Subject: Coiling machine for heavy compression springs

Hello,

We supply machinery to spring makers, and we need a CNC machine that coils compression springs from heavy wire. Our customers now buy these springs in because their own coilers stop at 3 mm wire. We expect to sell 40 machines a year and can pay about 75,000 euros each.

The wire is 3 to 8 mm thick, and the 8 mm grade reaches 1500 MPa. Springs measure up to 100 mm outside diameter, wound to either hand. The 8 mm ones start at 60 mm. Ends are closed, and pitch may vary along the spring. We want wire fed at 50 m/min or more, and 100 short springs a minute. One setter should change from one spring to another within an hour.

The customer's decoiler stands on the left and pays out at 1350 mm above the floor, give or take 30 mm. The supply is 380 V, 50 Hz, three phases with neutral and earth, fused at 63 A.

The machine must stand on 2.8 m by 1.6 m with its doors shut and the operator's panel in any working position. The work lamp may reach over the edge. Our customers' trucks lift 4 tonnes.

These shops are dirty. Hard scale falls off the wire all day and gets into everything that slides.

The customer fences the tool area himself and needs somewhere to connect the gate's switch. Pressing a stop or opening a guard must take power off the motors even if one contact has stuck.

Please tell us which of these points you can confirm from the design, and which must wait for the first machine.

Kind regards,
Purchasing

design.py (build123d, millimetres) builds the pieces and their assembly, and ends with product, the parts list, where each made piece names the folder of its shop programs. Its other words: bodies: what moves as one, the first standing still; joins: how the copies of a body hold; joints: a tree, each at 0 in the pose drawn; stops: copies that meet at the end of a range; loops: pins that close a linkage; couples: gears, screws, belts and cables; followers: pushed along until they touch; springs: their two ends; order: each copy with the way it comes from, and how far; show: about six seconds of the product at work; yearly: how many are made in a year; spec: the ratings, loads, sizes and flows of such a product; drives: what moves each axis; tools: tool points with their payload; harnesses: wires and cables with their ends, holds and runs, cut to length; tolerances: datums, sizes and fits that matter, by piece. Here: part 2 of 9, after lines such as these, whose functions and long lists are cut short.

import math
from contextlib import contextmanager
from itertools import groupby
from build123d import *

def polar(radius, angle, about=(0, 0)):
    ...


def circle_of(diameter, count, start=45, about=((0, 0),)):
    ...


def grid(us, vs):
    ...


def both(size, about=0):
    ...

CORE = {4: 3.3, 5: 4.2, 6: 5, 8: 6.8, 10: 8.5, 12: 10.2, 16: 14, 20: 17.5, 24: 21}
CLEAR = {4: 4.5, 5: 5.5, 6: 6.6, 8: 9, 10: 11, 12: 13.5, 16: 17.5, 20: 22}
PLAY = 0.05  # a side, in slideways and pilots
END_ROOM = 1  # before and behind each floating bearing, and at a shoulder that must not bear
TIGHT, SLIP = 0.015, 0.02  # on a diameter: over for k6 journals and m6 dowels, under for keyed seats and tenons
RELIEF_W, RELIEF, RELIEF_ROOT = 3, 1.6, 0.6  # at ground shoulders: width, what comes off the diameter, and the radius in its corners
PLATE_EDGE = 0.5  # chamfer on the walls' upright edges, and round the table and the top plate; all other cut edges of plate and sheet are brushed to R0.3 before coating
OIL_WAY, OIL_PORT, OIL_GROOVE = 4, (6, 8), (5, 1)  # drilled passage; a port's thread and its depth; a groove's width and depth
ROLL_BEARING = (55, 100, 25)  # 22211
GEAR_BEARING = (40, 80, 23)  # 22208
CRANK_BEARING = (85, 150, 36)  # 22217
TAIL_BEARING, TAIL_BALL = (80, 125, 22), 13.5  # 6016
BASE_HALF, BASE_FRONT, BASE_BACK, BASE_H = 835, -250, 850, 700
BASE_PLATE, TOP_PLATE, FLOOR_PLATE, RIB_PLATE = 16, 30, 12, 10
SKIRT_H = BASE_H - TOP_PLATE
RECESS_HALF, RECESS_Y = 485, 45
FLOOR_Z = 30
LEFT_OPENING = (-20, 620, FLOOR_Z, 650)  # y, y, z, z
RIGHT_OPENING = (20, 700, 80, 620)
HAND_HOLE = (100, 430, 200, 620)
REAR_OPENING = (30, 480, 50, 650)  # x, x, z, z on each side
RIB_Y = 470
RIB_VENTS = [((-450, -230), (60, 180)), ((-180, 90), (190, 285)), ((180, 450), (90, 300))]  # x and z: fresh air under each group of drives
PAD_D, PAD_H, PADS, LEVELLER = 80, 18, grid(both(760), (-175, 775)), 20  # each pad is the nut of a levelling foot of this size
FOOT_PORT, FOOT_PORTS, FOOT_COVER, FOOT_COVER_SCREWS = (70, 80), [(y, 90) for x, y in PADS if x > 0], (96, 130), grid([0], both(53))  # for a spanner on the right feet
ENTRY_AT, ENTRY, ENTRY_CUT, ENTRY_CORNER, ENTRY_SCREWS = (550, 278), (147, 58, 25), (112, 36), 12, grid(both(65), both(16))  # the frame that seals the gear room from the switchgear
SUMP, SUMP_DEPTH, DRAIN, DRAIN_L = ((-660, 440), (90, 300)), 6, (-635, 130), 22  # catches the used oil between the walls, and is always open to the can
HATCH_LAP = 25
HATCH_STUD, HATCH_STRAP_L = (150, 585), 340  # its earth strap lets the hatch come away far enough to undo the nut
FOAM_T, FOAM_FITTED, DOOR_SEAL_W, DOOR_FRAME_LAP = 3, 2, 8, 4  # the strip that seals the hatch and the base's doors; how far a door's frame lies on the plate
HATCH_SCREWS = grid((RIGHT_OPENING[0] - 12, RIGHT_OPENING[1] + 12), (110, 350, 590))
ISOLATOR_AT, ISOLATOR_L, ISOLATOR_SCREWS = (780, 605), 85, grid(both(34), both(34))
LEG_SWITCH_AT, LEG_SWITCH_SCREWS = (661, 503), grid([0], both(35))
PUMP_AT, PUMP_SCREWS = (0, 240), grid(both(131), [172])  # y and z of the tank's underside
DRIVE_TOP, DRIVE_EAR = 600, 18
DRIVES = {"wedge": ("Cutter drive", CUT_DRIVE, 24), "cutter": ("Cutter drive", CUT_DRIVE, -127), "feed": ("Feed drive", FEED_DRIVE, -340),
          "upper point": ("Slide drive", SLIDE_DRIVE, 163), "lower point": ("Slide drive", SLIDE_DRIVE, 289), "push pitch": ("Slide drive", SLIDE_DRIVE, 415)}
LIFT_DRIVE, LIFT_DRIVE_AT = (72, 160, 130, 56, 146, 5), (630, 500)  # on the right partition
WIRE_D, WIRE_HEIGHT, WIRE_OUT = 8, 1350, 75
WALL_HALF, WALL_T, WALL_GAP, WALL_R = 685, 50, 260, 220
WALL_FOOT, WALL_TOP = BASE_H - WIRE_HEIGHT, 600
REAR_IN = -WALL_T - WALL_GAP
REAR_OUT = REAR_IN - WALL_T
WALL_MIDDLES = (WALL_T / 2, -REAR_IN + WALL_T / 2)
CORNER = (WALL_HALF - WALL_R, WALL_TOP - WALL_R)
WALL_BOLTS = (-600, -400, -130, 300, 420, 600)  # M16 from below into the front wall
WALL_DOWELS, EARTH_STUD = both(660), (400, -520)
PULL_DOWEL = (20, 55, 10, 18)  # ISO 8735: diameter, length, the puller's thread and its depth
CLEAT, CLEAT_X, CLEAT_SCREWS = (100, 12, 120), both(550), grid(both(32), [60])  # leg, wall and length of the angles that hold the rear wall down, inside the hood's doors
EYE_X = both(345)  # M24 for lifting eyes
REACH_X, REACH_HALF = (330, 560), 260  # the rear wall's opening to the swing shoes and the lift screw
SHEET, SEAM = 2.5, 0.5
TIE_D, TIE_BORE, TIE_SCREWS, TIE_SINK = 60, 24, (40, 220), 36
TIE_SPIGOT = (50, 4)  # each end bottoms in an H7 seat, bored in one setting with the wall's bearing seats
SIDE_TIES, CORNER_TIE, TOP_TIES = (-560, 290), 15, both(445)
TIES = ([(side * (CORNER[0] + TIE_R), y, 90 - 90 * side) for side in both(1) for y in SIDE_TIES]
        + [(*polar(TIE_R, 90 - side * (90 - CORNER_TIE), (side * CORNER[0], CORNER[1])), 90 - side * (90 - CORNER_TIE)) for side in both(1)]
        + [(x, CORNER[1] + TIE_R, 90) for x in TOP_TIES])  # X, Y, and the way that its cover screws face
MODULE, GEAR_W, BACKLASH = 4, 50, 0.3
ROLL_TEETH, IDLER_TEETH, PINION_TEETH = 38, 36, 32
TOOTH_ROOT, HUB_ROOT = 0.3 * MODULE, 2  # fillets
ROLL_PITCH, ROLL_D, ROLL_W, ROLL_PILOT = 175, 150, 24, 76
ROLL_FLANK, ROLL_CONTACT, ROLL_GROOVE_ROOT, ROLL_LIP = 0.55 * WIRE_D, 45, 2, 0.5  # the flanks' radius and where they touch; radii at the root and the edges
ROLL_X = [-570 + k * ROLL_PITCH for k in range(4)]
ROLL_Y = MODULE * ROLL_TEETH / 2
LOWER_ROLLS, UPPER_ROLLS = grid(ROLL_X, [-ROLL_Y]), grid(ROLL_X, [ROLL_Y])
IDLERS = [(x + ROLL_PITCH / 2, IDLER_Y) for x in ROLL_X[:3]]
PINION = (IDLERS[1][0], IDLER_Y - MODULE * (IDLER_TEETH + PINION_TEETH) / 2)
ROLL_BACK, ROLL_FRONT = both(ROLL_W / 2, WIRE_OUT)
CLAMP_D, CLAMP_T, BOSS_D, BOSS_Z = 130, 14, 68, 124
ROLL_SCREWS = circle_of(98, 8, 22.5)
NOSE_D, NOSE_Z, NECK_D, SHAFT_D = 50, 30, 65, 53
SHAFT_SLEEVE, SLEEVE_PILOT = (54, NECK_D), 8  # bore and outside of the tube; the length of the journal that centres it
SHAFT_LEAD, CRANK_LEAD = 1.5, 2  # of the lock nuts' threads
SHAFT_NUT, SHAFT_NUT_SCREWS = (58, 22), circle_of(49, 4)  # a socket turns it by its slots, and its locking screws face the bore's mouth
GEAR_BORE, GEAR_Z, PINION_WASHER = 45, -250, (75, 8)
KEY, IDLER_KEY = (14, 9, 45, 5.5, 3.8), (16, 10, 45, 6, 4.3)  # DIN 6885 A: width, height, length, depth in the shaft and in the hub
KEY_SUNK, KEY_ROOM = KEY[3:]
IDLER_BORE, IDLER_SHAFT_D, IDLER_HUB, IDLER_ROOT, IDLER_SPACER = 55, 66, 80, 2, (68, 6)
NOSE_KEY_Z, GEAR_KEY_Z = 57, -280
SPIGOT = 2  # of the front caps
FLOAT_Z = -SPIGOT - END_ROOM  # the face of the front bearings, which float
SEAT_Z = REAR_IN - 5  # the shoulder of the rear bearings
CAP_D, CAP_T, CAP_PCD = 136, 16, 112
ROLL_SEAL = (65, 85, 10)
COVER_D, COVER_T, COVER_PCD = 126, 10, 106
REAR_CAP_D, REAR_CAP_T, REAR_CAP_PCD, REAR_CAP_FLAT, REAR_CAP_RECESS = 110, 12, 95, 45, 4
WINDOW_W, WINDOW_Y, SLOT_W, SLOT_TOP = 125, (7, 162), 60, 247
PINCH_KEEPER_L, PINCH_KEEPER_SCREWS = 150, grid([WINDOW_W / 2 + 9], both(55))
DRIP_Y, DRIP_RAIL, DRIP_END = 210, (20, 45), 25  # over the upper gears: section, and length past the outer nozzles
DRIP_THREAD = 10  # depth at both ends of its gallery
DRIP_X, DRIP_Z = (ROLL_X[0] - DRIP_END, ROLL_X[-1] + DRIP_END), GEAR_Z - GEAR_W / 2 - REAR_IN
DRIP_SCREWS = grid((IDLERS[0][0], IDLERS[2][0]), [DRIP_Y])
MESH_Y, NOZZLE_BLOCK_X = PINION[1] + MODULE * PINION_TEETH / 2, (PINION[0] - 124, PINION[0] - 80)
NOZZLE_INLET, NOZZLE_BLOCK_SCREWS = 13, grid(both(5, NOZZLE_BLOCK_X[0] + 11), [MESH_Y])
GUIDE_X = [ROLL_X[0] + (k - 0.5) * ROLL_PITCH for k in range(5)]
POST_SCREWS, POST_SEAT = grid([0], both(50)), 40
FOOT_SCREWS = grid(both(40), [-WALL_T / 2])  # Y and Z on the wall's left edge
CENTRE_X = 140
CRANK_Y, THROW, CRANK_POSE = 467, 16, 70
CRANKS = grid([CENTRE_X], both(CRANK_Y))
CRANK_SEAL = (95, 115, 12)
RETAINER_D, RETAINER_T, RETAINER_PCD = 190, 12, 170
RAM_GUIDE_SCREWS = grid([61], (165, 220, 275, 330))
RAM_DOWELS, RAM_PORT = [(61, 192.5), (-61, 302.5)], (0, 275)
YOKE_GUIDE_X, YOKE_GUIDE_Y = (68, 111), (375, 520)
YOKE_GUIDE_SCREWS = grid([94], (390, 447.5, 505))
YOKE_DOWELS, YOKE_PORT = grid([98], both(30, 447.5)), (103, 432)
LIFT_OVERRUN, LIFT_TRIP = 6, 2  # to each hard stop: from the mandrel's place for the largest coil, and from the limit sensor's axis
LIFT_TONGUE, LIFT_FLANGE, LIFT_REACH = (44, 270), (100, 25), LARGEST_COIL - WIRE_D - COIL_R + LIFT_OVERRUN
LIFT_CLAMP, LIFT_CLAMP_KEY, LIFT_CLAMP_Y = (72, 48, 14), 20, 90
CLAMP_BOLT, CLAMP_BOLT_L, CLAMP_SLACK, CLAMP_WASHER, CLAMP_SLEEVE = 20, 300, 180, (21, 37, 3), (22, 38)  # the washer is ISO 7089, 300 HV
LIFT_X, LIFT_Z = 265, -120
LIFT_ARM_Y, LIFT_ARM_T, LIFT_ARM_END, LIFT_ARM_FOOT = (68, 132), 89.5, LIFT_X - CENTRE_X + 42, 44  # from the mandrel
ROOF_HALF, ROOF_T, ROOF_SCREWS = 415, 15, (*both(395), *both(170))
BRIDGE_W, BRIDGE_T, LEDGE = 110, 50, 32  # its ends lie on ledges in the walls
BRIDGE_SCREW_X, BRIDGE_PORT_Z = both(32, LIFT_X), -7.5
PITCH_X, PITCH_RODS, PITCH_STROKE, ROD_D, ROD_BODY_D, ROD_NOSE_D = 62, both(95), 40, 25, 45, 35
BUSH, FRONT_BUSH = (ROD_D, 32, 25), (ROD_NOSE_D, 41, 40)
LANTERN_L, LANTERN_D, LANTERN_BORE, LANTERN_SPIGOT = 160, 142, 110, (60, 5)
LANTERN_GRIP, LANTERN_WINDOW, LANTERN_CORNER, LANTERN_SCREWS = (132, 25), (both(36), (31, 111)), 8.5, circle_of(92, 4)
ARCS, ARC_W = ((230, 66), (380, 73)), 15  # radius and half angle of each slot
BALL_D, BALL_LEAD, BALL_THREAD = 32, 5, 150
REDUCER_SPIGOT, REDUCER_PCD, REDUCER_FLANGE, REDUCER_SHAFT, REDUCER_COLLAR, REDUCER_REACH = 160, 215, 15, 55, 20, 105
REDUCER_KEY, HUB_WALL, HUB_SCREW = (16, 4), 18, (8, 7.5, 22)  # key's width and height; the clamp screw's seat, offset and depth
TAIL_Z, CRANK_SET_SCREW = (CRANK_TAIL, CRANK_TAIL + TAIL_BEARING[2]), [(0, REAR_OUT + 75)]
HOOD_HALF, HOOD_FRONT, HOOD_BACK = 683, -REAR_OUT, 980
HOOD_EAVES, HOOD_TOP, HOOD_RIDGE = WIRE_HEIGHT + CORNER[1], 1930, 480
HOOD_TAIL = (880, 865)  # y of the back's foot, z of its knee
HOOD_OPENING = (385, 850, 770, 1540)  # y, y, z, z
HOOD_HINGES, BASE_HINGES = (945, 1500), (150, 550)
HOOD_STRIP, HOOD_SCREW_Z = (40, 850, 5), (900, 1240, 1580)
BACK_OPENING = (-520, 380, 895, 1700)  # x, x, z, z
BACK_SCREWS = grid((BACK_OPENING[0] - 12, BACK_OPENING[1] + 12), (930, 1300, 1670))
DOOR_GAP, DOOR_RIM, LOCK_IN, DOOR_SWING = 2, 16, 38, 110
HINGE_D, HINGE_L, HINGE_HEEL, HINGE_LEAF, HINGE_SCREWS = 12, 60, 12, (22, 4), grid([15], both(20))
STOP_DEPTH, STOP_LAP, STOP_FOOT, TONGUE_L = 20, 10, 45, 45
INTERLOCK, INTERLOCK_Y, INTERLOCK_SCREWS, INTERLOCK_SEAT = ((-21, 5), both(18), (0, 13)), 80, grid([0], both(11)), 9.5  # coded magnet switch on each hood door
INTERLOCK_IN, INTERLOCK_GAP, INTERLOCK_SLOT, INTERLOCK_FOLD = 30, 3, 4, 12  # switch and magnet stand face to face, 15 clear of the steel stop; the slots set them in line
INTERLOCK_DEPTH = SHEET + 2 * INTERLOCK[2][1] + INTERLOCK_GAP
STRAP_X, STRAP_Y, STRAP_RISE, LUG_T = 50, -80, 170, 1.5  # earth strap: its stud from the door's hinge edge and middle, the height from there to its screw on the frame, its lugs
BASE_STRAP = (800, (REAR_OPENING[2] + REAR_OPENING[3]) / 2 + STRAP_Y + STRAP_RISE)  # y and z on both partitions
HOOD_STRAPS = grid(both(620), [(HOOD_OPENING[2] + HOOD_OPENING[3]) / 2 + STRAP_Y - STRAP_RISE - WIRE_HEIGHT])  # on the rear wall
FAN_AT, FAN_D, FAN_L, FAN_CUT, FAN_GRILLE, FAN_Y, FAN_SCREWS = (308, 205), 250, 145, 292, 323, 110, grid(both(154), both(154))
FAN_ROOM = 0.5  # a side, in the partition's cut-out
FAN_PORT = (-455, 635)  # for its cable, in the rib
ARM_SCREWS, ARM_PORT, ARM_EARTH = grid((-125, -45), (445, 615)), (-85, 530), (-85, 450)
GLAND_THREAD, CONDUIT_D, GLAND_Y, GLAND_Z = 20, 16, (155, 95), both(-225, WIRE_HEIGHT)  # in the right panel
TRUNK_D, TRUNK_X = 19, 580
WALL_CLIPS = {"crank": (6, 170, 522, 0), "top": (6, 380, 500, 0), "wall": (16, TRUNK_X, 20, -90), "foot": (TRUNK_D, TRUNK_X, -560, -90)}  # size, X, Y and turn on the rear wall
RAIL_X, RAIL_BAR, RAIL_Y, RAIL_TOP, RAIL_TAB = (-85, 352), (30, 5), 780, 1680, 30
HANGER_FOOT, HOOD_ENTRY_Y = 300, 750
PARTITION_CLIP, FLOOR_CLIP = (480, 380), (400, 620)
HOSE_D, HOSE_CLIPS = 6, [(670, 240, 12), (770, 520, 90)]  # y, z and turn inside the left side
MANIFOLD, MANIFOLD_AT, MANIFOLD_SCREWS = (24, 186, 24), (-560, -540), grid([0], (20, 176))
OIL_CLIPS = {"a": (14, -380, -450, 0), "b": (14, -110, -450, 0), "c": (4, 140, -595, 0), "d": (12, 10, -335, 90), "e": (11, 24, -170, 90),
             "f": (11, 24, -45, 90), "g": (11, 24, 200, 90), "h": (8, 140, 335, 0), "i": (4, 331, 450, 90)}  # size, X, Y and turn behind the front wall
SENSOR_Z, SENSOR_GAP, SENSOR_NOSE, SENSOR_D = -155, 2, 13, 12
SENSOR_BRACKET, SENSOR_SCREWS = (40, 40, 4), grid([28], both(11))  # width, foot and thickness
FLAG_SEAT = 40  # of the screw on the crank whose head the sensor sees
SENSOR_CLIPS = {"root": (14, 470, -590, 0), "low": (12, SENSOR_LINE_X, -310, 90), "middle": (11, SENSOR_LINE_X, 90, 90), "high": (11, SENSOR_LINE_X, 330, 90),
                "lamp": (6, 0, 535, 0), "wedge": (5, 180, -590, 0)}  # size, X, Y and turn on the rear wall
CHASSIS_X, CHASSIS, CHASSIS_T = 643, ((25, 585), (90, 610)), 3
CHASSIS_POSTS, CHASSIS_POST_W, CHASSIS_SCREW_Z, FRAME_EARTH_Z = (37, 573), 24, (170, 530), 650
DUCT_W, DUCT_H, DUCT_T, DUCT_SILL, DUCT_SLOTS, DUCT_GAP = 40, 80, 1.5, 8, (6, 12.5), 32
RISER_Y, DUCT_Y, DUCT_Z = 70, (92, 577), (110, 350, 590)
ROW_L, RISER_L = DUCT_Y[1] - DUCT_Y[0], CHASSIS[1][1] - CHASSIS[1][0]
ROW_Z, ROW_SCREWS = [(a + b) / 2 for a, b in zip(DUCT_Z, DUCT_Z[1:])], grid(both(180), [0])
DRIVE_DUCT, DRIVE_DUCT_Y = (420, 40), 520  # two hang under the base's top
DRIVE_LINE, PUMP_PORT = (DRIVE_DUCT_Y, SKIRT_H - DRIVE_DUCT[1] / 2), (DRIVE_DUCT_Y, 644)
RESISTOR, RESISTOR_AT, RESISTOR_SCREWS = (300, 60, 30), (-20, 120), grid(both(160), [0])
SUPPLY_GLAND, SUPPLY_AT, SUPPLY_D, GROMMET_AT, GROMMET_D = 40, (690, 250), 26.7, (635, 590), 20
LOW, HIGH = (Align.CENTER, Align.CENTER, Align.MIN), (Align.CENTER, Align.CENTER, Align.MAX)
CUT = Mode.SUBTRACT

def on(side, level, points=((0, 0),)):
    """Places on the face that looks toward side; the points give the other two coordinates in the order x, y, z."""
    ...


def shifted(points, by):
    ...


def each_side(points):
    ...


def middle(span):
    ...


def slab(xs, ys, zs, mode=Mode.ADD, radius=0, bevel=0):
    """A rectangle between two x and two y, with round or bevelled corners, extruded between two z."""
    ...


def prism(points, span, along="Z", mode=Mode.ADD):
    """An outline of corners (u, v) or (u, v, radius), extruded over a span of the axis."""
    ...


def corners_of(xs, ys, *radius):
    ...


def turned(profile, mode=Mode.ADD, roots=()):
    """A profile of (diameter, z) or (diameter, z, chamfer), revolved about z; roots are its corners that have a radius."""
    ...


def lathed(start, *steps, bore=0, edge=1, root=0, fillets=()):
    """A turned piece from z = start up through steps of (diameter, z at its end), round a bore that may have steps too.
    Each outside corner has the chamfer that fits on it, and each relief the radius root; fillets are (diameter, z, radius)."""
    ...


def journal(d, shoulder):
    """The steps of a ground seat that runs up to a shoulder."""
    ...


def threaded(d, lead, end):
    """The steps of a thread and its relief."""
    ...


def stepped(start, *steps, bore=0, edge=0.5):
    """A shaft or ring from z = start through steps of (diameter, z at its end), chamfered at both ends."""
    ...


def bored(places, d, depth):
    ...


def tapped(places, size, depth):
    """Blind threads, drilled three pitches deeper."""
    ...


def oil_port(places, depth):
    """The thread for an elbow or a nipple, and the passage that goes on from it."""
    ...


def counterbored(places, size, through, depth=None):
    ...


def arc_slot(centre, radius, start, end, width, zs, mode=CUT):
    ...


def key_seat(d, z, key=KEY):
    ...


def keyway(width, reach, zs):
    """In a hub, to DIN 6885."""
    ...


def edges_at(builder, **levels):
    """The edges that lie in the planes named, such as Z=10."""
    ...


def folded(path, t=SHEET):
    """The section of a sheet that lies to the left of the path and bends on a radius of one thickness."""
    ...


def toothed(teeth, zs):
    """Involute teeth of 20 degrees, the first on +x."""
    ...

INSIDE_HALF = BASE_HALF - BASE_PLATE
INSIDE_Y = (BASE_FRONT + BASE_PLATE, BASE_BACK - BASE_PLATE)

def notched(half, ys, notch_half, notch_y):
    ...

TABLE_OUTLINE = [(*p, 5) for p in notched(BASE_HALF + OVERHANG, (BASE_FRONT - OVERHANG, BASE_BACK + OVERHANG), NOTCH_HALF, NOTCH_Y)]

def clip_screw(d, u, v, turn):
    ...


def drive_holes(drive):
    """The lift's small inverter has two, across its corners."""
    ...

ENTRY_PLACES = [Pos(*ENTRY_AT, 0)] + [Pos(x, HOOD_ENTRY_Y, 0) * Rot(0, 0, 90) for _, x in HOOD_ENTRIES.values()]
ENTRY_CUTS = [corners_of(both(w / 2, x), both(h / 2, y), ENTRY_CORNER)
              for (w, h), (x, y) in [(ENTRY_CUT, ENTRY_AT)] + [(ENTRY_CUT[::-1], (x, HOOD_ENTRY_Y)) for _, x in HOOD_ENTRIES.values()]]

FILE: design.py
def make_base_top():
    with BuildPart() as top:
        prism(TABLE_OUTLINE, (0, TOP_PLATE))
        chamfer(edges_at(top, Z=0) + edges_at(top, Z=TOP_PLATE), PLATE_EDGE)
        counterbored(on("-Z", 0, grid(WALL_BOLTS, WALL_MIDDLES[:1])), 16, TOP_PLATE)
        bored(on("+Z", TOP_PLATE, [p for x in CLEAT_X for p in shifted(CLEAT_SCREWS, (x, -REAR_OUT))]), 16, TOP_PLATE)
        for place, opening in zip(ENTRY_PLACES, ENTRY_CUTS):
            prism(opening, (0, TOP_PLATE), mode=CUT)
            tapped([place * seat for seat in on("+Z", TOP_PLATE, ENTRY_SCREWS)], 5, 12)
        bored(on("+Z", TOP_PLATE, grid(RAIL_X, [RAIL_Y - RAIL_TAB])), 6, TOP_PLATE)
        bored(on("+Z", TOP_PLATE, [(MANIFOLD_AT[0], WALL_T + MANIFOLD[2] / 2)]), 20, TOP_PLATE)
        bored(on("+Z", TOP_PLATE, grid(WALL_DOWELS, WALL_MIDDLES[:1])), PULL_DOWEL[0], TOP_PLATE)  # H7
        slab(*SUMP, (TOP_PLATE - SUMP_DEPTH, TOP_PLATE), CUT, radius=25)
        bored(on("+Z", TOP_PLATE, [DRAIN]), 12, TOP_PLATE)
        bored(on("+Z", TOP_PLATE, [GROMMET_AT]), GROMMET_D, TOP_PLATE)
        tapped(on("-Z", 0, each_side(shifted(ROW_SCREWS, (DRIVE_DUCT[0] / 2, DRIVE_DUCT_Y)))), 5, 12)
    return top.part


def make_base_floor():
    with BuildPart() as floor:
        prism(notched(INSIDE_HALF, INSIDE_Y, RECESS_HALF + BASE_PLATE, RECESS_Y + BASE_PLATE), (-FLOOR_PLATE, 0))
        bored(on("+Z", 0, PADS), CLEAR[LEVELLER], FLOOR_PLATE)
        bored(on("+Z", 0, [clip_screw(TRUNK_D, *FLOOR_CLIP, 180)]), 5, FLOOR_PLATE)
    return floor.part


def make_base_pad():
    with BuildPart() as pad:
        stepped(0, (PAD_D, PAD_H), bore=LEVELLER, edge=1)
    return pad.part


def make_left_leg_front():
    with BuildPart() as plate:
        slab((-BASE_HALF, -RECESS_HALF), (0, SKIRT_H), (-BASE_PLATE, 0))
    return plate.part


def make_right_leg_front():
    with BuildPart() as plate:
        slab((RECESS_HALF, BASE_HALF), (0, SKIRT_H), (-BASE_PLATE, 0))
        slab(both(17, LEG_SWITCH_AT[0]), both(28, LEG_SWITCH_AT[1]), (-BASE_PLATE, 0), CUT, radius=4)
        bored(on("+Z", 0, shifted(LEG_SWITCH_SCREWS, LEG_SWITCH_AT)), 4, BASE_PLATE)
    return plate.part


def make_recess_plate():
    with BuildPart() as plate:
        slab(both(RECESS_HALF), (0, SKIRT_H), (-BASE_PLATE, 0))
    return plate.part


def hinge_holes(edge, toward, heights):
    """For the leaves on a sheet that lies on that side of its edge."""
    return [(edge + toward * (u - DOOR_GAP / 2), z + v) for z in heights for u, v in HINGE_SCREWS]


def make_base_back():
    with BuildPart() as plate:
        slab(both(BASE_HALF), (0, SKIRT_H), (0, BASE_PLATE))
        for side in both(1):
            slab([side * x for x in REAR_OPENING[:2]], REAR_OPENING[2:], (0, BASE_PLATE), CUT)
            tapped(on("-Z", 0, hinge_holes(side * REAR_OPENING[1], side, BASE_HINGES)), 5, 9)
        bored(on("-Z", 0, [SUPPLY_AT]), SUPPLY_GLAND, BASE_PLATE)
    return plate.part


def make_base_left_side():
    with BuildPart() as plate:
        slab(INSIDE_Y, (0, SKIRT_H), (0, BASE_PLATE))
        slab(LEFT_OPENING[:2], LEFT_OPENING[2:], (0, BASE_PLATE), CUT, radius=8)
        tapped(on("+Z", BASE_PLATE, [clip_screw(HOSE_D, *clip) for clip in HOSE_CLIPS]), 5, 10)
    return plate.part


def make_base_right_side():
    with BuildPart() as plate:
        slab(INSIDE_Y, (0, SKIRT_H), (-BASE_PLATE, 0))
        slab(RIGHT_OPENING[:2], RIGHT_OPENING[2:], (-BASE_PLATE, 0), CUT, radius=8)
        bored(on("+Z", 0, HATCH_SCREWS), 6, BASE_PLATE)
        for port in FOOT_PORTS:
            slab(*[both(size / 2, at) for size, at in zip(FOOT_PORT, port)], (-BASE_PLATE, 0), CUT, radius=8)
            bored(on("+Z", 0, shifted(FOOT_COVER_SCREWS, port)), 6, BASE_PLATE)
        bored(on("+Z", 0, ARM_SCREWS), CLEAR[10], BASE_PLATE)
        bored(on("+Z", 0, [ARM_PORT, ISOLATOR_AT]), 70, BASE_PLATE)
        bored(on("+Z", 0, shifted(ISOLATOR_SCREWS, ISOLATOR_AT)), 4, BASE_PLATE)
    return plate.part


def partition():
    step = RECESS_Y + BASE_PLATE
    prism([(INSIDE_Y[0], 0), (step, 0), (step, FLOOR_Z), (INSIDE_Y[1], FLOOR_Z), (INSIDE_Y[1], SKIRT_H), (INSIDE_Y[0], SKIRT_H)], (0, BASE_PLATE))
    bored(on("-Z", 0, [BASE_STRAP]), 6, BASE_PLATE)


def make_left_partition():
    with BuildPart() as plate:
        partition()
        tapped(on("-Z", 0, shifted(PUMP_SCREWS, PUMP_AT)), 6, 10)
        bored(on("-Z", 0, [PUMP_PORT]), GROMMET_D, BASE_PLATE)
        slab(*[both(FAN_CUT / 2 + FAN_ROOM, at) for at in FAN_AT], (0, BASE_PLATE), CUT)
        bored(on("-Z", 0, shifted(FAN_SCREWS, FAN_AT)), 4, BASE_PLATE)
    return plate.part


def make_right_partition():
    with BuildPart() as plate:
        partition()
        slab(both(DUCT_W / 2 + 5, DRIVE_DUCT_Y), both(DRIVE_DUCT[1] + 5, SKIRT_H), (0, BASE_PLATE), CUT, radius=12)
        slab(HAND_HOLE[:2], HAND_HOLE[2:], (0, BASE_PLATE), CUT, radius=40)
        slab((RIB_Y + 60, RIB_Y + 260), (80, 200), (0, BASE_PLATE), CUT, radius=40)  # cable way
        bored(on("+Z", BASE_PLATE, [clip_screw(TRUNK_D, *PARTITION_CLIP, -90)] + shifted(drive_holes(LIFT_DRIVE), LIFT_DRIVE_AT)), 5, BASE_PLATE)
    return plate.part


def make_base_rib():
    """Carries the servo drives on its back; the fan blows into the room before it"""
    with BuildPart() as rib:
        slab(both(RECESS_HALF), (FLOOR_Z, SKIRT_H), (0, RIB_PLATE))
        for _, drive, x in DRIVES.values():
            bored(on("-Z", 0, shifted(drive_holes(drive), (x, DRIVE_TOP - drive[1] / 2))), drive[5], RIB_PLATE)
        bored(on("-Z", 0, shifted(RESISTOR_SCREWS, RESISTOR_AT)), 5, RIB_PLATE)
        bored(on("-Z", 0, [FAN_PORT]), GROMMET_D, RIB_PLATE)
        for vent in RIB_VENTS:
            slab(*vent, (0, RIB_PLATE), CUT, radius=25)
    return rib.part


def hatch_outline(t):
    y0, y1, z0, z1 = RIGHT_OPENING
    slab((y0 - HATCH_LAP, y1 + HATCH_LAP), (z0 - HATCH_LAP, z1 + HATCH_LAP), (0, t), radius=8)
    bored(on("+Z", t, HATCH_SCREWS), CLEAR[6], t)


def make_hatch():
    with BuildPart() as hatch:
        hatch_outline(SHEET)
        bored(on("+Z", SHEET, [HATCH_STUD]), 6, SHEET)
    return hatch.part


def make_hatch_seal():
    with BuildPart() as seal:
        hatch_outline(FOAM_T)
        slab(RIGHT_OPENING[:2], RIGHT_OPENING[2:], (0, FOAM_T), CUT)
    return seal.part


def foot_cover_outline(t):
    slab(both(FOOT_COVER[0] / 2), both(FOOT_COVER[1] / 2), (0, t), radius=8)
    bored(on("+Z", t, FOOT_COVER_SCREWS), CLEAR[6], t)


def make_foot_cover():
    with BuildPart() as cover:
        foot_cover_outline(SHEET)
    return cover.part


def make_foot_cover_seal():
    with BuildPart() as seal:
        foot_cover_outline(FOAM_T)
        slab(both(FOOT_PORT[0] / 2), both(FOOT_PORT[1] / 2), (0, FOAM_T), CUT)
    return seal.part


def make_chassis_post():
    with BuildPart() as post:
        slab(both(CHASSIS_POST_W / 2), (FLOOR_Z, SKIRT_H), (-BASE_PLATE, 0))
        bored(on("+Z", 0, grid([0], (*CHASSIS_SCREW_Z, FRAME_EARTH_Z))), 6, BASE_PLATE)
    return post.part


ROWS = [Pos(middle(DUCT_Y), z, 0) for z in ROW_Z]
DUCTS = {**{name + " duct": (Pos(middle(DUCT_Y), z, 0), ROW_L) for name, z in zip(("Lower", "Middle", "Upper"), DUCT_Z)},
         "Riser duct": (Pos(RISER_Y, DUCT_Z[1], 0) * Rot(0, 0, 90), RISER_L)}


def make_chassis_plate():
    with BuildPart() as plate:
        slab(*CHASSIS, (-CHASSIS_T, 0), radius=5)
        bored(on("+Z", 0, grid(CHASSIS_POSTS, CHASSIS_SCREW_Z)), CLEAR[6], CHASSIS_T)
        bored([place * seat for place in ROWS + [place for place, _ in DUCTS.values()] for seat in on("+Z", 0, ROW_SCREWS)], 5, CHASSIS_T)
    return plate.part


# ---------------------------------------------------------------- walls and their covers
def about_centre(points):
    """Where the holes of both vertical slides lie in the wall."""
    return [(CENTRE_X + side * x, side * y) for side in (1, -1) for x, y in points]


WALL_OUTLINE = [(-WALL_HALF, WALL_FOOT), (WALL_HALF, WALL_FOOT), (WALL_HALF, WALL_TOP, WALL_R), (-WALL_HALF, WALL_TOP, WALL_R)]
HALF_WINDOW = [(WINDOW_W / 2, WINDOW_Y[0], 6), (WINDOW_W / 2, WINDOW_Y[1], 6), (SLOT_W / 2, WINDOW_Y[1]), (SLOT_W / 2, SLOT_TOP, 6)]
PINCH_WINDOWS = [[(x + p[0], *p[1:]) for p in HALF_WINDOW] + [(x - p[0], *p[1:]) for p in HALF_WINDOW[::-1]] for x in ROLL_X]
LIFT_WINDOW = corners_of(both(LIFT_TONGUE[0] / 2, CENTRE_X), both(LIFT_TONGUE[1] / 2 + LIFT_REACH), 8)
REACH_WINDOW = corners_of(REACH_X, both(REACH_HALF), 50)
CLAMP_SLOT = corners_of(both(CLAMP_SLEEVE[1] / 2 + 3, CENTRE_X), both(LIFT_REACH + LIFT_CLAMP_Y + CLAMP_SLEEVE[1] / 2 + 3), 15)
WALL_PORTS = about_centre([RAM_PORT, YOKE_PORT, (-YOKE_PORT[0], sum(YOKE_GUIDE_Y) - YOKE_PORT[1])])
CRANK_SENSED, ARM_SENSED = FLAG_SEAT + 8 + SENSOR_GAP + SENSOR_NOSE, CENTRE_X + LIFT_ARM_END + SENSOR_GAP + SENSOR_NOSE + SENSOR_BRACKET[2]
SENSORS = [(CENTRE_X + CRANK_SENSED, CRANK_Y, 0), (CENTRE_X - CRANK_SENSED, -CRANK_Y, 180),
           (ARM_SENSED, LIFT_ARM_Y[0] - LIFT_REACH + LIFT_TRIP, 180), (ARM_SENSED, LIFT_ARM_Y[1] + LIFT_REACH - LIFT_TRIP, 180)]  # each bracket's heel, and the way its foot points


def ledge(inner_face):
    return corners_of(both(BRIDGE_W / 2 + 0.2, LIFT_X), both(LEDGE, inner_face), 8)


def wall_plate(inner_face, bush):
    face, under = (0, -PLATE_EDGE) if inner_face else (-WALL_T, PLATE_EDGE - WALL_T)
    prism(WALL_OUTLINE, (-WALL_T, 0))
    for side in both(1):
        prism([(side * (WALL_HALF - PLATE_EDGE), face), (side * WALL_HALF, face), (side * WALL_HALF, under)], (WALL_FOOT, CORNER[1]), "Y", CUT)
    bored(on("-Z" if inner_face else "+Z", inner_face, [tie[:2] for tie in TIES]), *TIE_SPIGOT)
    tapped(on("+Y", WALL_TOP, grid(EYE_X, [-WALL_T / 2])), 24, 40)
    tapped(on("+Y", WALL_TOP, grid(ROOF_SCREWS, [-WALL_T / 2])), 10, 24)
    bored(on("+Z", 0, grid([PITCH_X], PITCH_RODS)), bush[1], WALL_T)
    prism(ledge(inner_face), (WALL_TOP - BRIDGE_T, WALL_TOP), "Y", CUT)
    tapped(on("+Y", WALL_TOP - BRIDGE_T, grid(BRIDGE_SCREW_X, [inner_face + (LEDGE if inner_face else -LEDGE) / 2])), 12, 22)


def make_front_wall():
    with BuildPart() as wall:
        wall_plate(-WALL_T, FRONT_BUSH)
        tapped(on("-Y", WALL_FOOT, grid(WALL_BOLTS, [-WALL_T / 2])), 16, 30)
        bored(on("-Y", WALL_FOOT, grid(WALL_DOWELS, [-WALL_T / 2])), PULL_DOWEL[0], 28)  # H7, as are all dowel holes
        for centres, bearing, pcd in ((LOWER_ROLLS, ROLL_BEARING, CAP_PCD), (IDLERS, GEAR_BEARING, COVER_PCD)):
            bored(on("+Z", 0, centres), bearing[1] - 8, WALL_T)
            bored(on("+Z", 0, centres), bearing[1], bearing[2] + END_ROOM - FLOAT_Z)  # H7; this bearing floats
            tapped(on("+Z", 0, circle_of(pcd, 4, about=centres)), 6, 14)
        for window in (*PINCH_WINDOWS, LIFT_WINDOW):
            prism(window, (-WALL_T, 0), mode=CUT)
        for radius, angle in ARCS:
            arc_slot((CENTRE_X, 0), radius, -angle, angle, ARC_W, (-WALL_T, 0))
        bored(on("+Z", 0, CRANKS), CRANK_SEAL[1], WALL_T)
        bored(on("-Z", -WALL_T, CRANKS), *CRANK_BEARING[1:])
        tapped(on("-Z", -WALL_T, circle_of(RETAINER_PCD, 4, about=CRANKS)), 8, 15)
        tapped(on("+Z", 0, about_centre(each_side(RAM_GUIDE_SCREWS + YOKE_GUIDE_SCREWS))), 10, 20)
        tapped(on("+Z", 0, [p for x in GUIDE_X for p in shifted(POST_SCREWS, (x, 0))]), 12, 20)
        tapped(on("-Z", -WALL_T, [p for x in ROLL_X for p in shifted(each_side(PINCH_KEEPER_SCREWS), (x, middle(WINDOW_Y)))]), 6, 15)
        tapped(on("-Z", -WALL_T, [tie[:2] for tie in TIES]), 20, 32)
        tapped(on("-X", -WALL_HALF, FOOT_SCREWS), 12, 22)
        bored(on("+Z", 0, about_centre(RAM_DOWELS)), 10, 20)
        bored(on("+Z", 0, about_centre(each_side(YOKE_DOWELS))), 8, 16)
        oil_port(on("-Z", -WALL_T, WALL_PORTS), WALL_T)
        tapped(on("-Z", -WALL_T, [clip_screw(d, x, y, turn + 180) for d, x, y, turn in OIL_CLIPS.values()] + shifted(MANIFOLD_SCREWS, MANIFOLD_AT)), 5, 12)
    return wall.part


def make_rear_wall():
    """Its inner face is z = 0."""
    with BuildPart() as wall:
        wall_plate(0, BUSH)
        tapped(on("-Z", -WALL_T, [p for x in CLEAT_X for p in shifted(CLEAT_SCREWS, (x, WALL_FOOT))]), 16, 32)
        shafts = on("-Z", -WALL_T, LOWER_ROLLS + UPPER_ROLLS + IDLERS)
        bored(shafts, GEAR_BEARING[1] - 8, WALL_T)
        bored(shafts, GEAR_BEARING[1], SEAT_Z - REAR_OUT)
        tapped(on("-Z", -WALL_T, circle_of(REAR_CAP_PCD, 3, 90, LOWER_ROLLS + UPPER_ROLLS + IDLERS)), 6, 16)
        bored(on("-Z", -WALL_T, CRANKS), TAIL_BEARING[1] - 10, WALL_T)
        bored(on("-Z", -WALL_T, CRANKS), TAIL_BEARING[1], TAIL_Z[1] + END_ROOM - REAR_OUT)  # H7; this bearing floats
        bored(on("-Z", -WALL_T, [PINION]), MODULE * (PINION_TEETH + 2) + 6, WALL_T)
        bored(on("-Z", -WALL_T, CRANKS + [PINION]), REDUCER_SPIGOT, REDUCER_COLLAR)  # H7 for the gearboxes' spigots
        tapped(on("-Z", -WALL_T, circle_of(REDUCER_PCD, 4, about=CRANKS + [PINION])), 12, 24)
        bored(on("-Z", -WALL_T, [(PITCH_X, 0)]), BALL_D + 8, WALL_T)
        bored(on("-Z", -WALL_T, [(PITCH_X, 0)]), LANTERN_SPIGOT[0], LANTERN_SPIGOT[1] + 1)
        tapped(on("-Z", -WALL_T, shifted(LANTERN_SCREWS, (PITCH_X, 0))), 10, 24)
        counterbored(on("-Z", -WALL_T, [tie[:2] for tie in TIES]), 20, WALL_T, TIE_SINK)
        tapped(on("-Z", -WALL_T, grid(both(HOOD_HALF - SHEET - HOOD_STRIP[0] / 2), [z - WIRE_HEIGHT for z in HOOD_SCREW_Z])), 8, 18)
        for window in (REACH_WINDOW, CLAMP_SLOT):
            prism(window, (-WALL_T, 0), mode=CUT)
        feet = [polar(u, turn, (x, y + v)) for x, y, turn in SENSORS for u, v in SENSOR_SCREWS]
        tapped(on("+Z", 0, [clip_screw(*clip) for clip in (*WALL_CLIPS.values(), *SENSOR_CLIPS.values())] + feet + NOZZLE_BLOCK_SCREWS), 5, 12)
        counterbored(on("-Z", -WALL_T, DRIP_SCREWS), 8, WALL_T, 20)
        tapped(on("+Z", 0, [EARTH_STUD]), 6, 14)
        tapped(on("-Z", -WALL_T, grid(RAIL_X, [RAIL_TOP - RAIL_TAB - WIRE_HEIGHT]) + HOOD_STRAPS), 6, 14)
    return wall.part


def make_tie():
    spigot, deep = TIE_SPIGOT[0] - SLIP, TIE_SPIGOT[1]
    with BuildPart() as tie:
        lathed(-deep, (spigot, SEAM), (TIE_D, WALL_GAP - SEAM), (spigot, WALL_GAP + deep), bore=TIE_BORE)
        tapped(on("+X", TIE_D / 2, grid([0], TIE_SCREWS)), 6, 12)
    return tie.part


def make_wall_cleat():
    leg, t, length = CLEAT
    with BuildPart() as cleat:
        prism([(0, 0), (leg, 0), (leg, t), (t, t), (t, leg), (0, leg)], both(length / 2), "X")
        bored(on("+Z", t, CLEAT_SCREWS) + on("+Y", t, CLEAT_SCREWS), CLEAR[16], t)
    return cleat.part


def side_panel():
    slab((WALL_T + SEAM, -REAR_IN - SEAM), (BASE_H + SEAM, HOOD_EAVES - SEAM), (0, SHEET))
    bored(on("+Z", SHEET, grid([WALL_T + y for y in TIE_SCREWS], [WIRE_HEIGHT + y for y in SIDE_TIES])), CLEAR[6], SHEET)


def make_left_panel():
    with BuildPart() as panel:
        side_panel()
    return panel.part


def make_right_panel():
    with BuildPart() as panel:
        side_panel()
        bored(on("+Z", SHEET, grid(GLAND_Y, GLAND_Z)), GLAND_THREAD + 0.3, SHEET)
    return panel.part

def make_top_cover():
    """Rolled about the origin, with a flat tail up to the top plate."""
    with BuildPart() as cover:
        with BuildSketch(Plane.XY.offset(SEAM)):
            Circle(WALL_R)
            Circle(WALL_R - SHEET, mode=CUT)
            Rectangle(WALL_R, WALL_R, align=Align.MIN, mode=Mode.INTERSECT)
            with Locations((0, WALL_R)):
                Rectangle(CORNER[0] - ROOF_HALF - SEAM, SHEET, align=Align.MAX)
        extrude(amount=WALL_GAP - 2 * SEAM)
        bored(on("+Y", WALL_R, grid([TOP_TIES[1] - CORNER[0]], TIE_SCREWS)), CLEAR[6], SHEET)
        bored([Rot(0, 0, CORNER_TIE) * p for p in on("+X", WALL_R, grid([0], TIE_SCREWS))], CLEAR[6], 2 * SHEET)
    return cover.part


# ---------------------------------------------------------------- hood and doors
HOOD_INSIDE = HOOD_HALF - SHEET
ROOF_PATH = [(HOOD_HALF, HOOD_EAVES - 20), (HOOD_HALF, HOOD_EAVES), (HOOD_RIDGE, HOOD_TOP), (-HOOD_RIDGE, HOOD_TOP), (-HOOD_HALF, HOOD_EAVES), (-HOOD_HALF, HOOD_EAVES - 20)]


def make_hood_side():
    with BuildPart() as side:
        seam = ROOF_PATH[0][1]
        prism([(HOOD_FRONT, BASE_H), (HOOD_TAIL[0], BASE_H), (HOOD_BACK, HOOD_TAIL[1]), (HOOD_BACK, seam), (HOOD_FRONT, seam)], (0, SHEET))
        slab(HOOD_OPENING[:2], HOOD_OPENING[2:], (0, SHEET), CUT)
        bored(on("+Z", SHEET, hinge_holes(HOOD_OPENING[0], -1, HOOD_HINGES)), 5, SHEET)
    return side.part


def make_hood_roof():
    with BuildPart() as roof:
        prism(folded(ROOF_PATH), (HOOD_FRONT, HOOD_BACK), "Y")
    return roof.part


def make_hood_back():
    with BuildPart() as back:
        prism(folded([(HOOD_TAIL[0], BASE_H), (HOOD_BACK, HOOD_TAIL[1]), (HOOD_BACK, HOOD_TOP)]), both(HOOD_INSIDE), "X")
        under_roof = folded(ROOF_PATH)[len(ROOF_PATH) + 1:-1]
        prism([(-HOOD_INSIDE, BASE_H), *under_roof, (HOOD_INSIDE, BASE_H)], (HOOD_FRONT, HOOD_BACK), "Y", Mode.INTERSECT)
        slab(BACK_OPENING[:2], both(SHEET, HOOD_BACK), BACK_OPENING[2:], CUT)
        bored(on("+Y", HOOD_BACK, BACK_SCREWS), 5, SHEET)
    return back.part


def make_hood_cover():
    """Slotted for the motors' heat"""
    with BuildPart() as cover:
        x0, x1, z0, z1 = BACK_OPENING
        slab((x0 - HATCH_LAP, x1 + HATCH_LAP), (z0 - HATCH_LAP, z1 + HATCH_LAP), (-SHEET, 0), radius=8)
        bored(on("+Z", 0, BACK_SCREWS), CLEAR[5], SHEET)
        with BuildSketch():
            with Locations(*grid([middle((x0, x1))], (z0 + 130, z1 - 130))):
                with GridLocations(160, 18, 5, 12):
                    SlotOverall(130, 6)
        extrude(amount=-SHEET, mode=CUT)
    return cover.part


def make_hood_strip():
    """Welded inside the hood's front edge and screwed to the rear wall"""
    w, h, t = HOOD_STRIP
    with BuildPart() as strip:
        slab(both(w / 2), both(h / 2, HOOD_SCREW_Z[1]), (-t, 0))
        bored(on("+Z", 0, grid([0], HOOD_SCREW_Z)), CLEAR[8], t)
    return strip.part


def make_cable_rail():
    """From the base's top to the rear wall; the motor cables are tied to it"""
    (w, t), tab = RAIL_BAR, RAIL_TAB + 12
    with BuildPart() as rail:
        prism(folded([(RAIL_Y - tab, BASE_H), (RAIL_Y, BASE_H), (RAIL_Y, RAIL_TOP), (HOOD_FRONT, RAIL_TOP), (HOOD_FRONT, RAIL_TOP - tab)], t), both(w / 2), "X")
        bored(on("-Z", BASE_H, [(0, RAIL_Y - RAIL_TAB)]) + on("-Y", HOOD_FRONT, [(0, RAIL_TOP - RAIL_TAB)]), CLEAR[6], t)
    return rail.part


def make_cable_hanger():
    """Carries the cables on under the base's top"""
    (w, t), tab = RAIL_BAR, RAIL_TAB + 12
    with BuildPart() as hanger:
        prism(folded([(RAIL_Y, HANGER_FOOT), (RAIL_Y, SKIRT_H), (RAIL_Y - tab, SKIRT_H)], t), both(w / 2), "X")
        bored(on("+Z", SKIRT_H, [(0, RAIL_Y - RAIL_TAB)]), CLEAR[6], t)
    return hanger.part


def door_size(opening):
    return opening[1] - opening[0] - 2 * DOOR_GAP, opening[3] - opening[2] - 2 * DOOR_GAP


def door_tray(opening, hinges, up, rim=DOOR_RIM):
    """From the hinge edge along x, its face on z = 0, with four rims folded in."""
    w, h = door_size(opening)
    relief = 3 * SHEET
    prism(folded([(w, -rim), (w, 0), (0, 0), (0, -rim)]), both(h / 2 - relief), "Y")
    prism(folded([(h / 2, -rim), (h / 2, 0), (-h / 2, 0), (-h / 2, -rim)]), (relief, w - relief), "X")
    bored(on("+Z", 0, [(w - LOCK_IN, 0)]), 22.3, SHEET)
    bored(on("+Z", 0, [(STRAP_X, up * STRAP_Y)]), 6, SHEET)
    bored(on("+Z", 0, hinge_holes(0, 1, [up * (z - middle(opening[2:])) for z in hinges])), 5, SHEET)


def hood_door(up):
    with BuildPart() as door:
        door_tray(HOOD_OPENING, HOOD_HINGES, up)
        bored(on("+Z", 0, shifted(INTERLOCK_SCREWS, (door_size(HOOD_OPENING)[0] + DOOR_GAP - INTERLOCK_IN, -up * INTERLOCK_Y))), 4, SHEET)
    return door.part


def make_right_hood_door():
    return hood_door(1)


def make_left_hood_door():
    return hood_door(-1)


def base_door(up):
    with BuildPart() as door:
        door_tray(REAR_OPENING, BASE_HINGES, up, DOOR_RIM - FOAM_FITTED)
        slab(both(FAN_CUT / 2, door_size(REAR_OPENING)[0] / 2), both(FAN_CUT / 2, up * FAN_Y), (-SHEET, 0), CUT)
    return door.part


def make_right_base_door():
    return base_door(1)


def make_left_base_door():
    return base_door(-1)


def door_frame(lap, zs):
    """Round the inside of a base door's opening, from the door's hinge edge."""
    w, h = door_size(REAR_OPENING)
    for out, mode in ((DOOR_GAP + lap, Mode.ADD), (DOOR_GAP - DOOR_SEAL_W, CUT)):
        slab((-out, w + out), both(h / 2 + out), zs, mode, radius=2)


def make_door_seal():
    """Stuck on the frame's face; the edge of the door's rim presses on it in the last millimetre."""
    with BuildPart() as seal:
        door_frame(0, (-DOOR_RIM, FOAM_T - DOOR_RIM))
    return seal.part


STOP_T = STOP_DEPTH - DOOR_RIM


def make_hood_door_stop():
    with BuildPart() as stop:
        foot = -SHEET - STOP_T
        prism(folded([(-STOP_LAP, -STOP_DEPTH), (STOP_LAP, -STOP_DEPTH), (STOP_LAP + STOP_DEPTH + foot, foot), (STOP_FOOT, foot)], STOP_T), both(INTERLOCK_Y + 20), "Y")
        for y in both(INTERLOCK_Y):
            bored(on("-Z", -STOP_DEPTH, shifted(INTERLOCK_SCREWS, (0, y))), 4, STOP_T)
    return stop.part


def make_switch_bracket():
    """Screwed behind the door's stop; it isn't magnetic"""
    crank, end = STOP_DEPTH - INTERLOCK_DEPTH - INTERLOCK_FOLD, INTERLOCK[0][0] - INTERLOCK_IN
    with BuildPart() as bracket:
        prism(folded([(STOP_LAP, -STOP_DEPTH), (-INTERLOCK_FOLD, -STOP_DEPTH), (crank, -INTERLOCK_DEPTH), (end, -INTERLOCK_DEPTH)]), INTERLOCK[1], "Y")
        bored(on("+Z", -INTERLOCK_DEPTH, shifted(INTERLOCK_SCREWS, (-INTERLOCK_IN, 0))), 4, SHEET)
        with BuildSketch(Plane.XY.offset(-STOP_DEPTH)):
            with Locations(*INTERLOCK_SCREWS):
                SlotCenterToCenter(INTERLOCK_SLOT, CLEAR[4])
        extrude(amount=-SHEET, mode=CUT)
    return bracket.part


def make_base_door_stop():
    with BuildPart() as stop:
        door_frame(DOOR_FRAME_LAP, (-STOP_DEPTH, -DOOR_RIM))
    return stop.part


# ---------------------------------------------------------------- feed
REAR_NUT_Z = SEAT_Z - GEAR_BEARING[2]
SHAFT_TAIL = REAR_NUT_Z - SHAFT_NUT[1] - 1
SHAFT_REAR = (*threaded(GEAR_BEARING[0], SHAFT_LEAD, REAR_NUT_Z + 1), *journal(GEAR_BEARING[0] + TIGHT, SEAT_Z + 1), *journal(GEAR_BORE - SLIP, GEAR_Z + END_ROOM))
SLEEVE_Z, SHAFT_END = FLOAT_Z - ROLL_BEARING[2], ROLL_FRONT - 2
GEAR_L, PINION_L, PINION_W = GEAR_Z - SEAT_Z, GEAR_Z - REAR_OUT - REDUCER_COLLAR, GEAR_W + 2
REDUCER_KEYWAY = REDUCER_SHAFT / 2 + REDUCER_KEY[1] + 0.3


def make_feed_shaft():
    with BuildPart() as shaft:
        lathed(SHAFT_TAIL, *SHAFT_REAR, (SHAFT_D, SLEEVE_Z - SLEEVE_PILOT), *journal(ROLL_BEARING[0] + TIGHT, FLOAT_Z), (NECK_D, NOSE_Z),
               (NOSE_D - RELIEF, NOSE_Z + RELIEF_W), (NOSE_D - SLIP, SHAFT_END), root=RELIEF_ROOT)
        key_seat(GEAR_BORE, GEAR_KEY_Z)
        key_seat(NOSE_D, NOSE_KEY_Z)
        tapped(on("+Z", SHAFT_END), 10, 24)
    return shaft.part


def make_shaft_sleeve():
    """Hands the lock nut's push on from the gear to the front bearing's inner ring"""
    with BuildPart() as sleeve:
        lathed(GEAR_Z, (SHAFT_SLEEVE[1], SLEEVE_Z), bore=[(SHAFT_SLEEVE[0], SLEEVE_Z - SLEEVE_PILOT - END_ROOM), (ROLL_BEARING[0] + 2 * PLAY, SLEEVE_Z)], edge=0.5)
    return sleeve.part


IDLER_FILLETS = [(GEAR_BEARING[0] + TIGHT, SEAT_Z + IDLER_SPACER[1] + 1, IDLER_ROOT), (IDLER_BORE - SLIP, GEAR_Z, IDLER_ROOT)]


def make_idler_shaft():
    shoulder = FLOAT_Z - GEAR_BEARING[2]
    with BuildPart() as shaft:
        lathed(SHAFT_TAIL, *threaded(GEAR_BEARING[0], SHAFT_LEAD, REAR_NUT_Z + 1), *[seat[:2] for seat in IDLER_FILLETS], (IDLER_SHAFT_D, shoulder - 6), (SHAFT_D, shoulder),
               (GEAR_BEARING[0] - RELIEF, shoulder + RELIEF_W), (GEAR_BEARING[0] + TIGHT, FLOAT_Z), root=RELIEF_ROOT, fillets=IDLER_FILLETS)
        key_seat(IDLER_BORE, GEAR_KEY_Z, IDLER_KEY)
    return shaft.part


def make_idler_spacer():
    """Hands the lock nut's push on from the bearing's inner ring to the gear"""
    with BuildPart() as spacer:
        lathed(0, (SHAFT_D, 1), IDLER_SPACER, bore=GEAR_BEARING[0] + 2 * PLAY)
    return spacer.part


def gear_blank(teeth, width, length, hub, bore):
    toothed(teeth, (-width, 0))
    bored(on("+Z", 0), hub - 6, width)
    lathed(-length, (hub, 0), bore=bore, edge=0.5)
    turned([(hub - 2, -width - 3), (hub, -width - 3), (hub, -width), (hub + 6, -width), (hub + 6, 1 - width), (hub - 2, 1 - width)], roots=[(hub, -width, HUB_ROOT)])


def make_roll_gear():
    with BuildPart() as gear:
        gear_blank(ROLL_TEETH, GEAR_W, GEAR_L, 62, GEAR_BORE)
        keyway(KEY[0], GEAR_BORE / 2 + KEY_ROOM, (-GEAR_L, 0))  # keyed hub 45, DIN 6885
    return gear.part


def make_idler_gear():
    with BuildPart() as gear:
        gear_blank(IDLER_TEETH, GEAR_W, GEAR_L - IDLER_SPACER[1], IDLER_HUB, IDLER_BORE)
        Cone(IDLER_BORE / 2, IDLER_BORE / 2 + IDLER_ROOT, IDLER_ROOT, align=HIGH, mode=CUT)  # clears the shaft's fillet
        keyway(IDLER_KEY[0], IDLER_BORE / 2 + IDLER_KEY[4], (-GEAR_L, 0))  # keyed hub 55, DIN 6885
    return gear.part


def reducer_keyway(zs):
    keyway(REDUCER_KEY[0], REDUCER_KEYWAY, zs)  # keyed hub 55, DIN 6885


def make_feed_pinion():
    with BuildPart() as pinion:
        gear_blank(PINION_TEETH, PINION_W, PINION_L, 85, REDUCER_SHAFT)
        reducer_keyway((-PINION_L, 0))
    return pinion.part


def make_pinion_washer():
    with BuildPart() as washer:
        lathed(0, PINION_WASHER, bore=CLEAR[20])
    return washer.part


def make_roll_hub():
    with BuildPart() as hub:
        lathed(NOSE_Z, (CLAMP_D - 2, ROLL_BACK), (ROLL_PILOT - 0.03, ROLL_FRONT - 1), bore=NOSE_D)
        keyway(KEY[0], NOSE_D / 2 + KEY_ROOM, (NOSE_Z, ROLL_FRONT))  # keyed hub 50, DIN 6885
        tapped(on("+Z", ROLL_BACK, ROLL_SCREWS), 8, 18)
    return hub.part


ARCH_CENTRES = [polar(ROLL_FLANK - WIRE_D / 2, angle, (ROLL_Y, 0)) for angle in both(ROLL_CONTACT)]


def make_feed_roll():
    with BuildPart() as roll:
        with BuildSketch(Plane.XZ) as section:
            Polygon(*corners_of((ROLL_PILOT / 2, ROLL_D / 2), both(ROLL_W / 2)), align=None)
            chamfer(section.vertices().group_by(Axis.X)[0], 1)
            chamfer(section.vertices().group_by(Axis.X)[-1], 3)
            with BuildSketch(mode=CUT):
                for centre, mode in zip(ARCH_CENTRES, (Mode.ADD, Mode.INTERSECT)):
                    with Locations(centre):
                        Circle(ROLL_FLANK, mode=mode)
            fillet(section.vertices().sort_by_distance((ROLL_Y - WIRE_D / 2, 0, 0))[0], ROLL_GROOVE_ROOT)
            fillet(section.vertices().group_by(Axis.X)[-1].sort_by(Axis.Y)[1:3], ROLL_LIP)
        revolve(section.sketch, Axis.Z)
        bored(on("+Z", ROLL_W / 2, ROLL_SCREWS), CLEAR[8], ROLL_W)
    return roll.part


def make_roll_clamp():
    with BuildPart() as clamp:
        lathed(ROLL_FRONT, (CLAMP_D, ROLL_FRONT + CLAMP_T), (BOSS_D, BOSS_Z), edge=1.5)
        counterbored(on("+Z", ROLL_FRONT + CLAMP_T, ROLL_SCREWS), 8, CLAMP_T)
        counterbored(on("+Z", BOSS_Z), 10, BOSS_Z - ROLL_FRONT)
    return clamp.part


def make_bearing_cap():
    with BuildPart() as cap:
        lathed(-SPIGOT, (ROLL_BEARING[1] - 2 * PLAY, 0), (WINDOW_W - 2, 1.5), (CAP_D, CAP_T), edge=0.5,
               bore=[(ROLL_BEARING[1] - 8, 0), (ROLL_SEAL[1], ROLL_SEAL[2] + 2), (NECK_D + 4, CAP_T)])
        counterbored(on("+Z", CAP_T, circle_of(CAP_PCD, 4)), 6, CAP_T)
    return cap.part


def make_idler_cover():
    with BuildPart() as cover:
        lathed(-SPIGOT, (GEAR_BEARING[1] - 2 * PLAY, 0), (COVER_D, COVER_T), bore=[(GEAR_BEARING[1] - 8, 0), (0, COVER_T)], edge=0.5)
        bored(on("+Z", COVER_T), 10, COVER_T)  # M10 grease plug
        counterbored(on("+Z", COVER_T, circle_of(COVER_PCD, 4)), 6, COVER_T)
    return cover.part


def make_rear_cap():
    """Its flat clears the feed gearbox"""
    reach = REAR_NUT_Z - REAR_OUT
    with BuildPart() as cap:
        lathed(-REAR_CAP_T, (REAR_CAP_D, 0), (GEAR_BEARING[1] - 2 * PLAY, reach), bore=[(0, -REAR_CAP_RECESS), (GEAR_BEARING[1] - 8, reach)], edge=0.5)
        slab(both(REAR_CAP_D / 2), (-REAR_CAP_D, -REAR_CAP_FLAT), (-REAR_CAP_T, 0), CUT)
        bored(on("+Z", 0, circle_of(REAR_CAP_PCD, 3, 90)), CLEAR[6], REAR_CAP_T)
        bored(on("+Z", 0), OIL_PORT[0], REAR_CAP_T)
    return cap.part


DRIP_PORTS = [on(side, x, [(DRIP_Y, DRIP_Z)])[0] for side, x in zip(("-X", "+X"), DRIP_X)]  # plug and inlet
DRIP_NOZZLES = on("-Y", DRIP_Y - DRIP_RAIL[0] / 2, grid(sorted(x for x, _ in UPPER_ROLLS + IDLERS), [DRIP_Z]))
MESH_NOZZLE, MESH_INLET = on("+X", NOZZLE_BLOCK_X[1], [(MESH_Y, DRIP_Z)]), on("+Z", DRIP_RAIL[1], [(NOZZLE_BLOCK_X[1] - NOZZLE_INLET, MESH_Y)])


def make_drip_rail():
    """A length of manifold bar. Its nozzles drip oil on the four upper gears and, between the gears, on the three idlers"""
    with BuildPart() as rail:
        slab(DRIP_X, both(DRIP_RAIL[0] / 2, DRIP_Y), (0, DRIP_RAIL[1]))
        bored(DRIP_PORTS[:1], CORE[OIL_PORT[0]], DRIP_X[1] - DRIP_X[0])
        bored(DRIP_PORTS, OIL_PORT[0], DRIP_THREAD)
        tapped(DRIP_NOZZLES, OIL_PORT[0], DRIP_RAIL[0] / 2 + 2)
        tapped(on("-Z", 0, DRIP_SCREWS), 8, 17)
    return rail.part
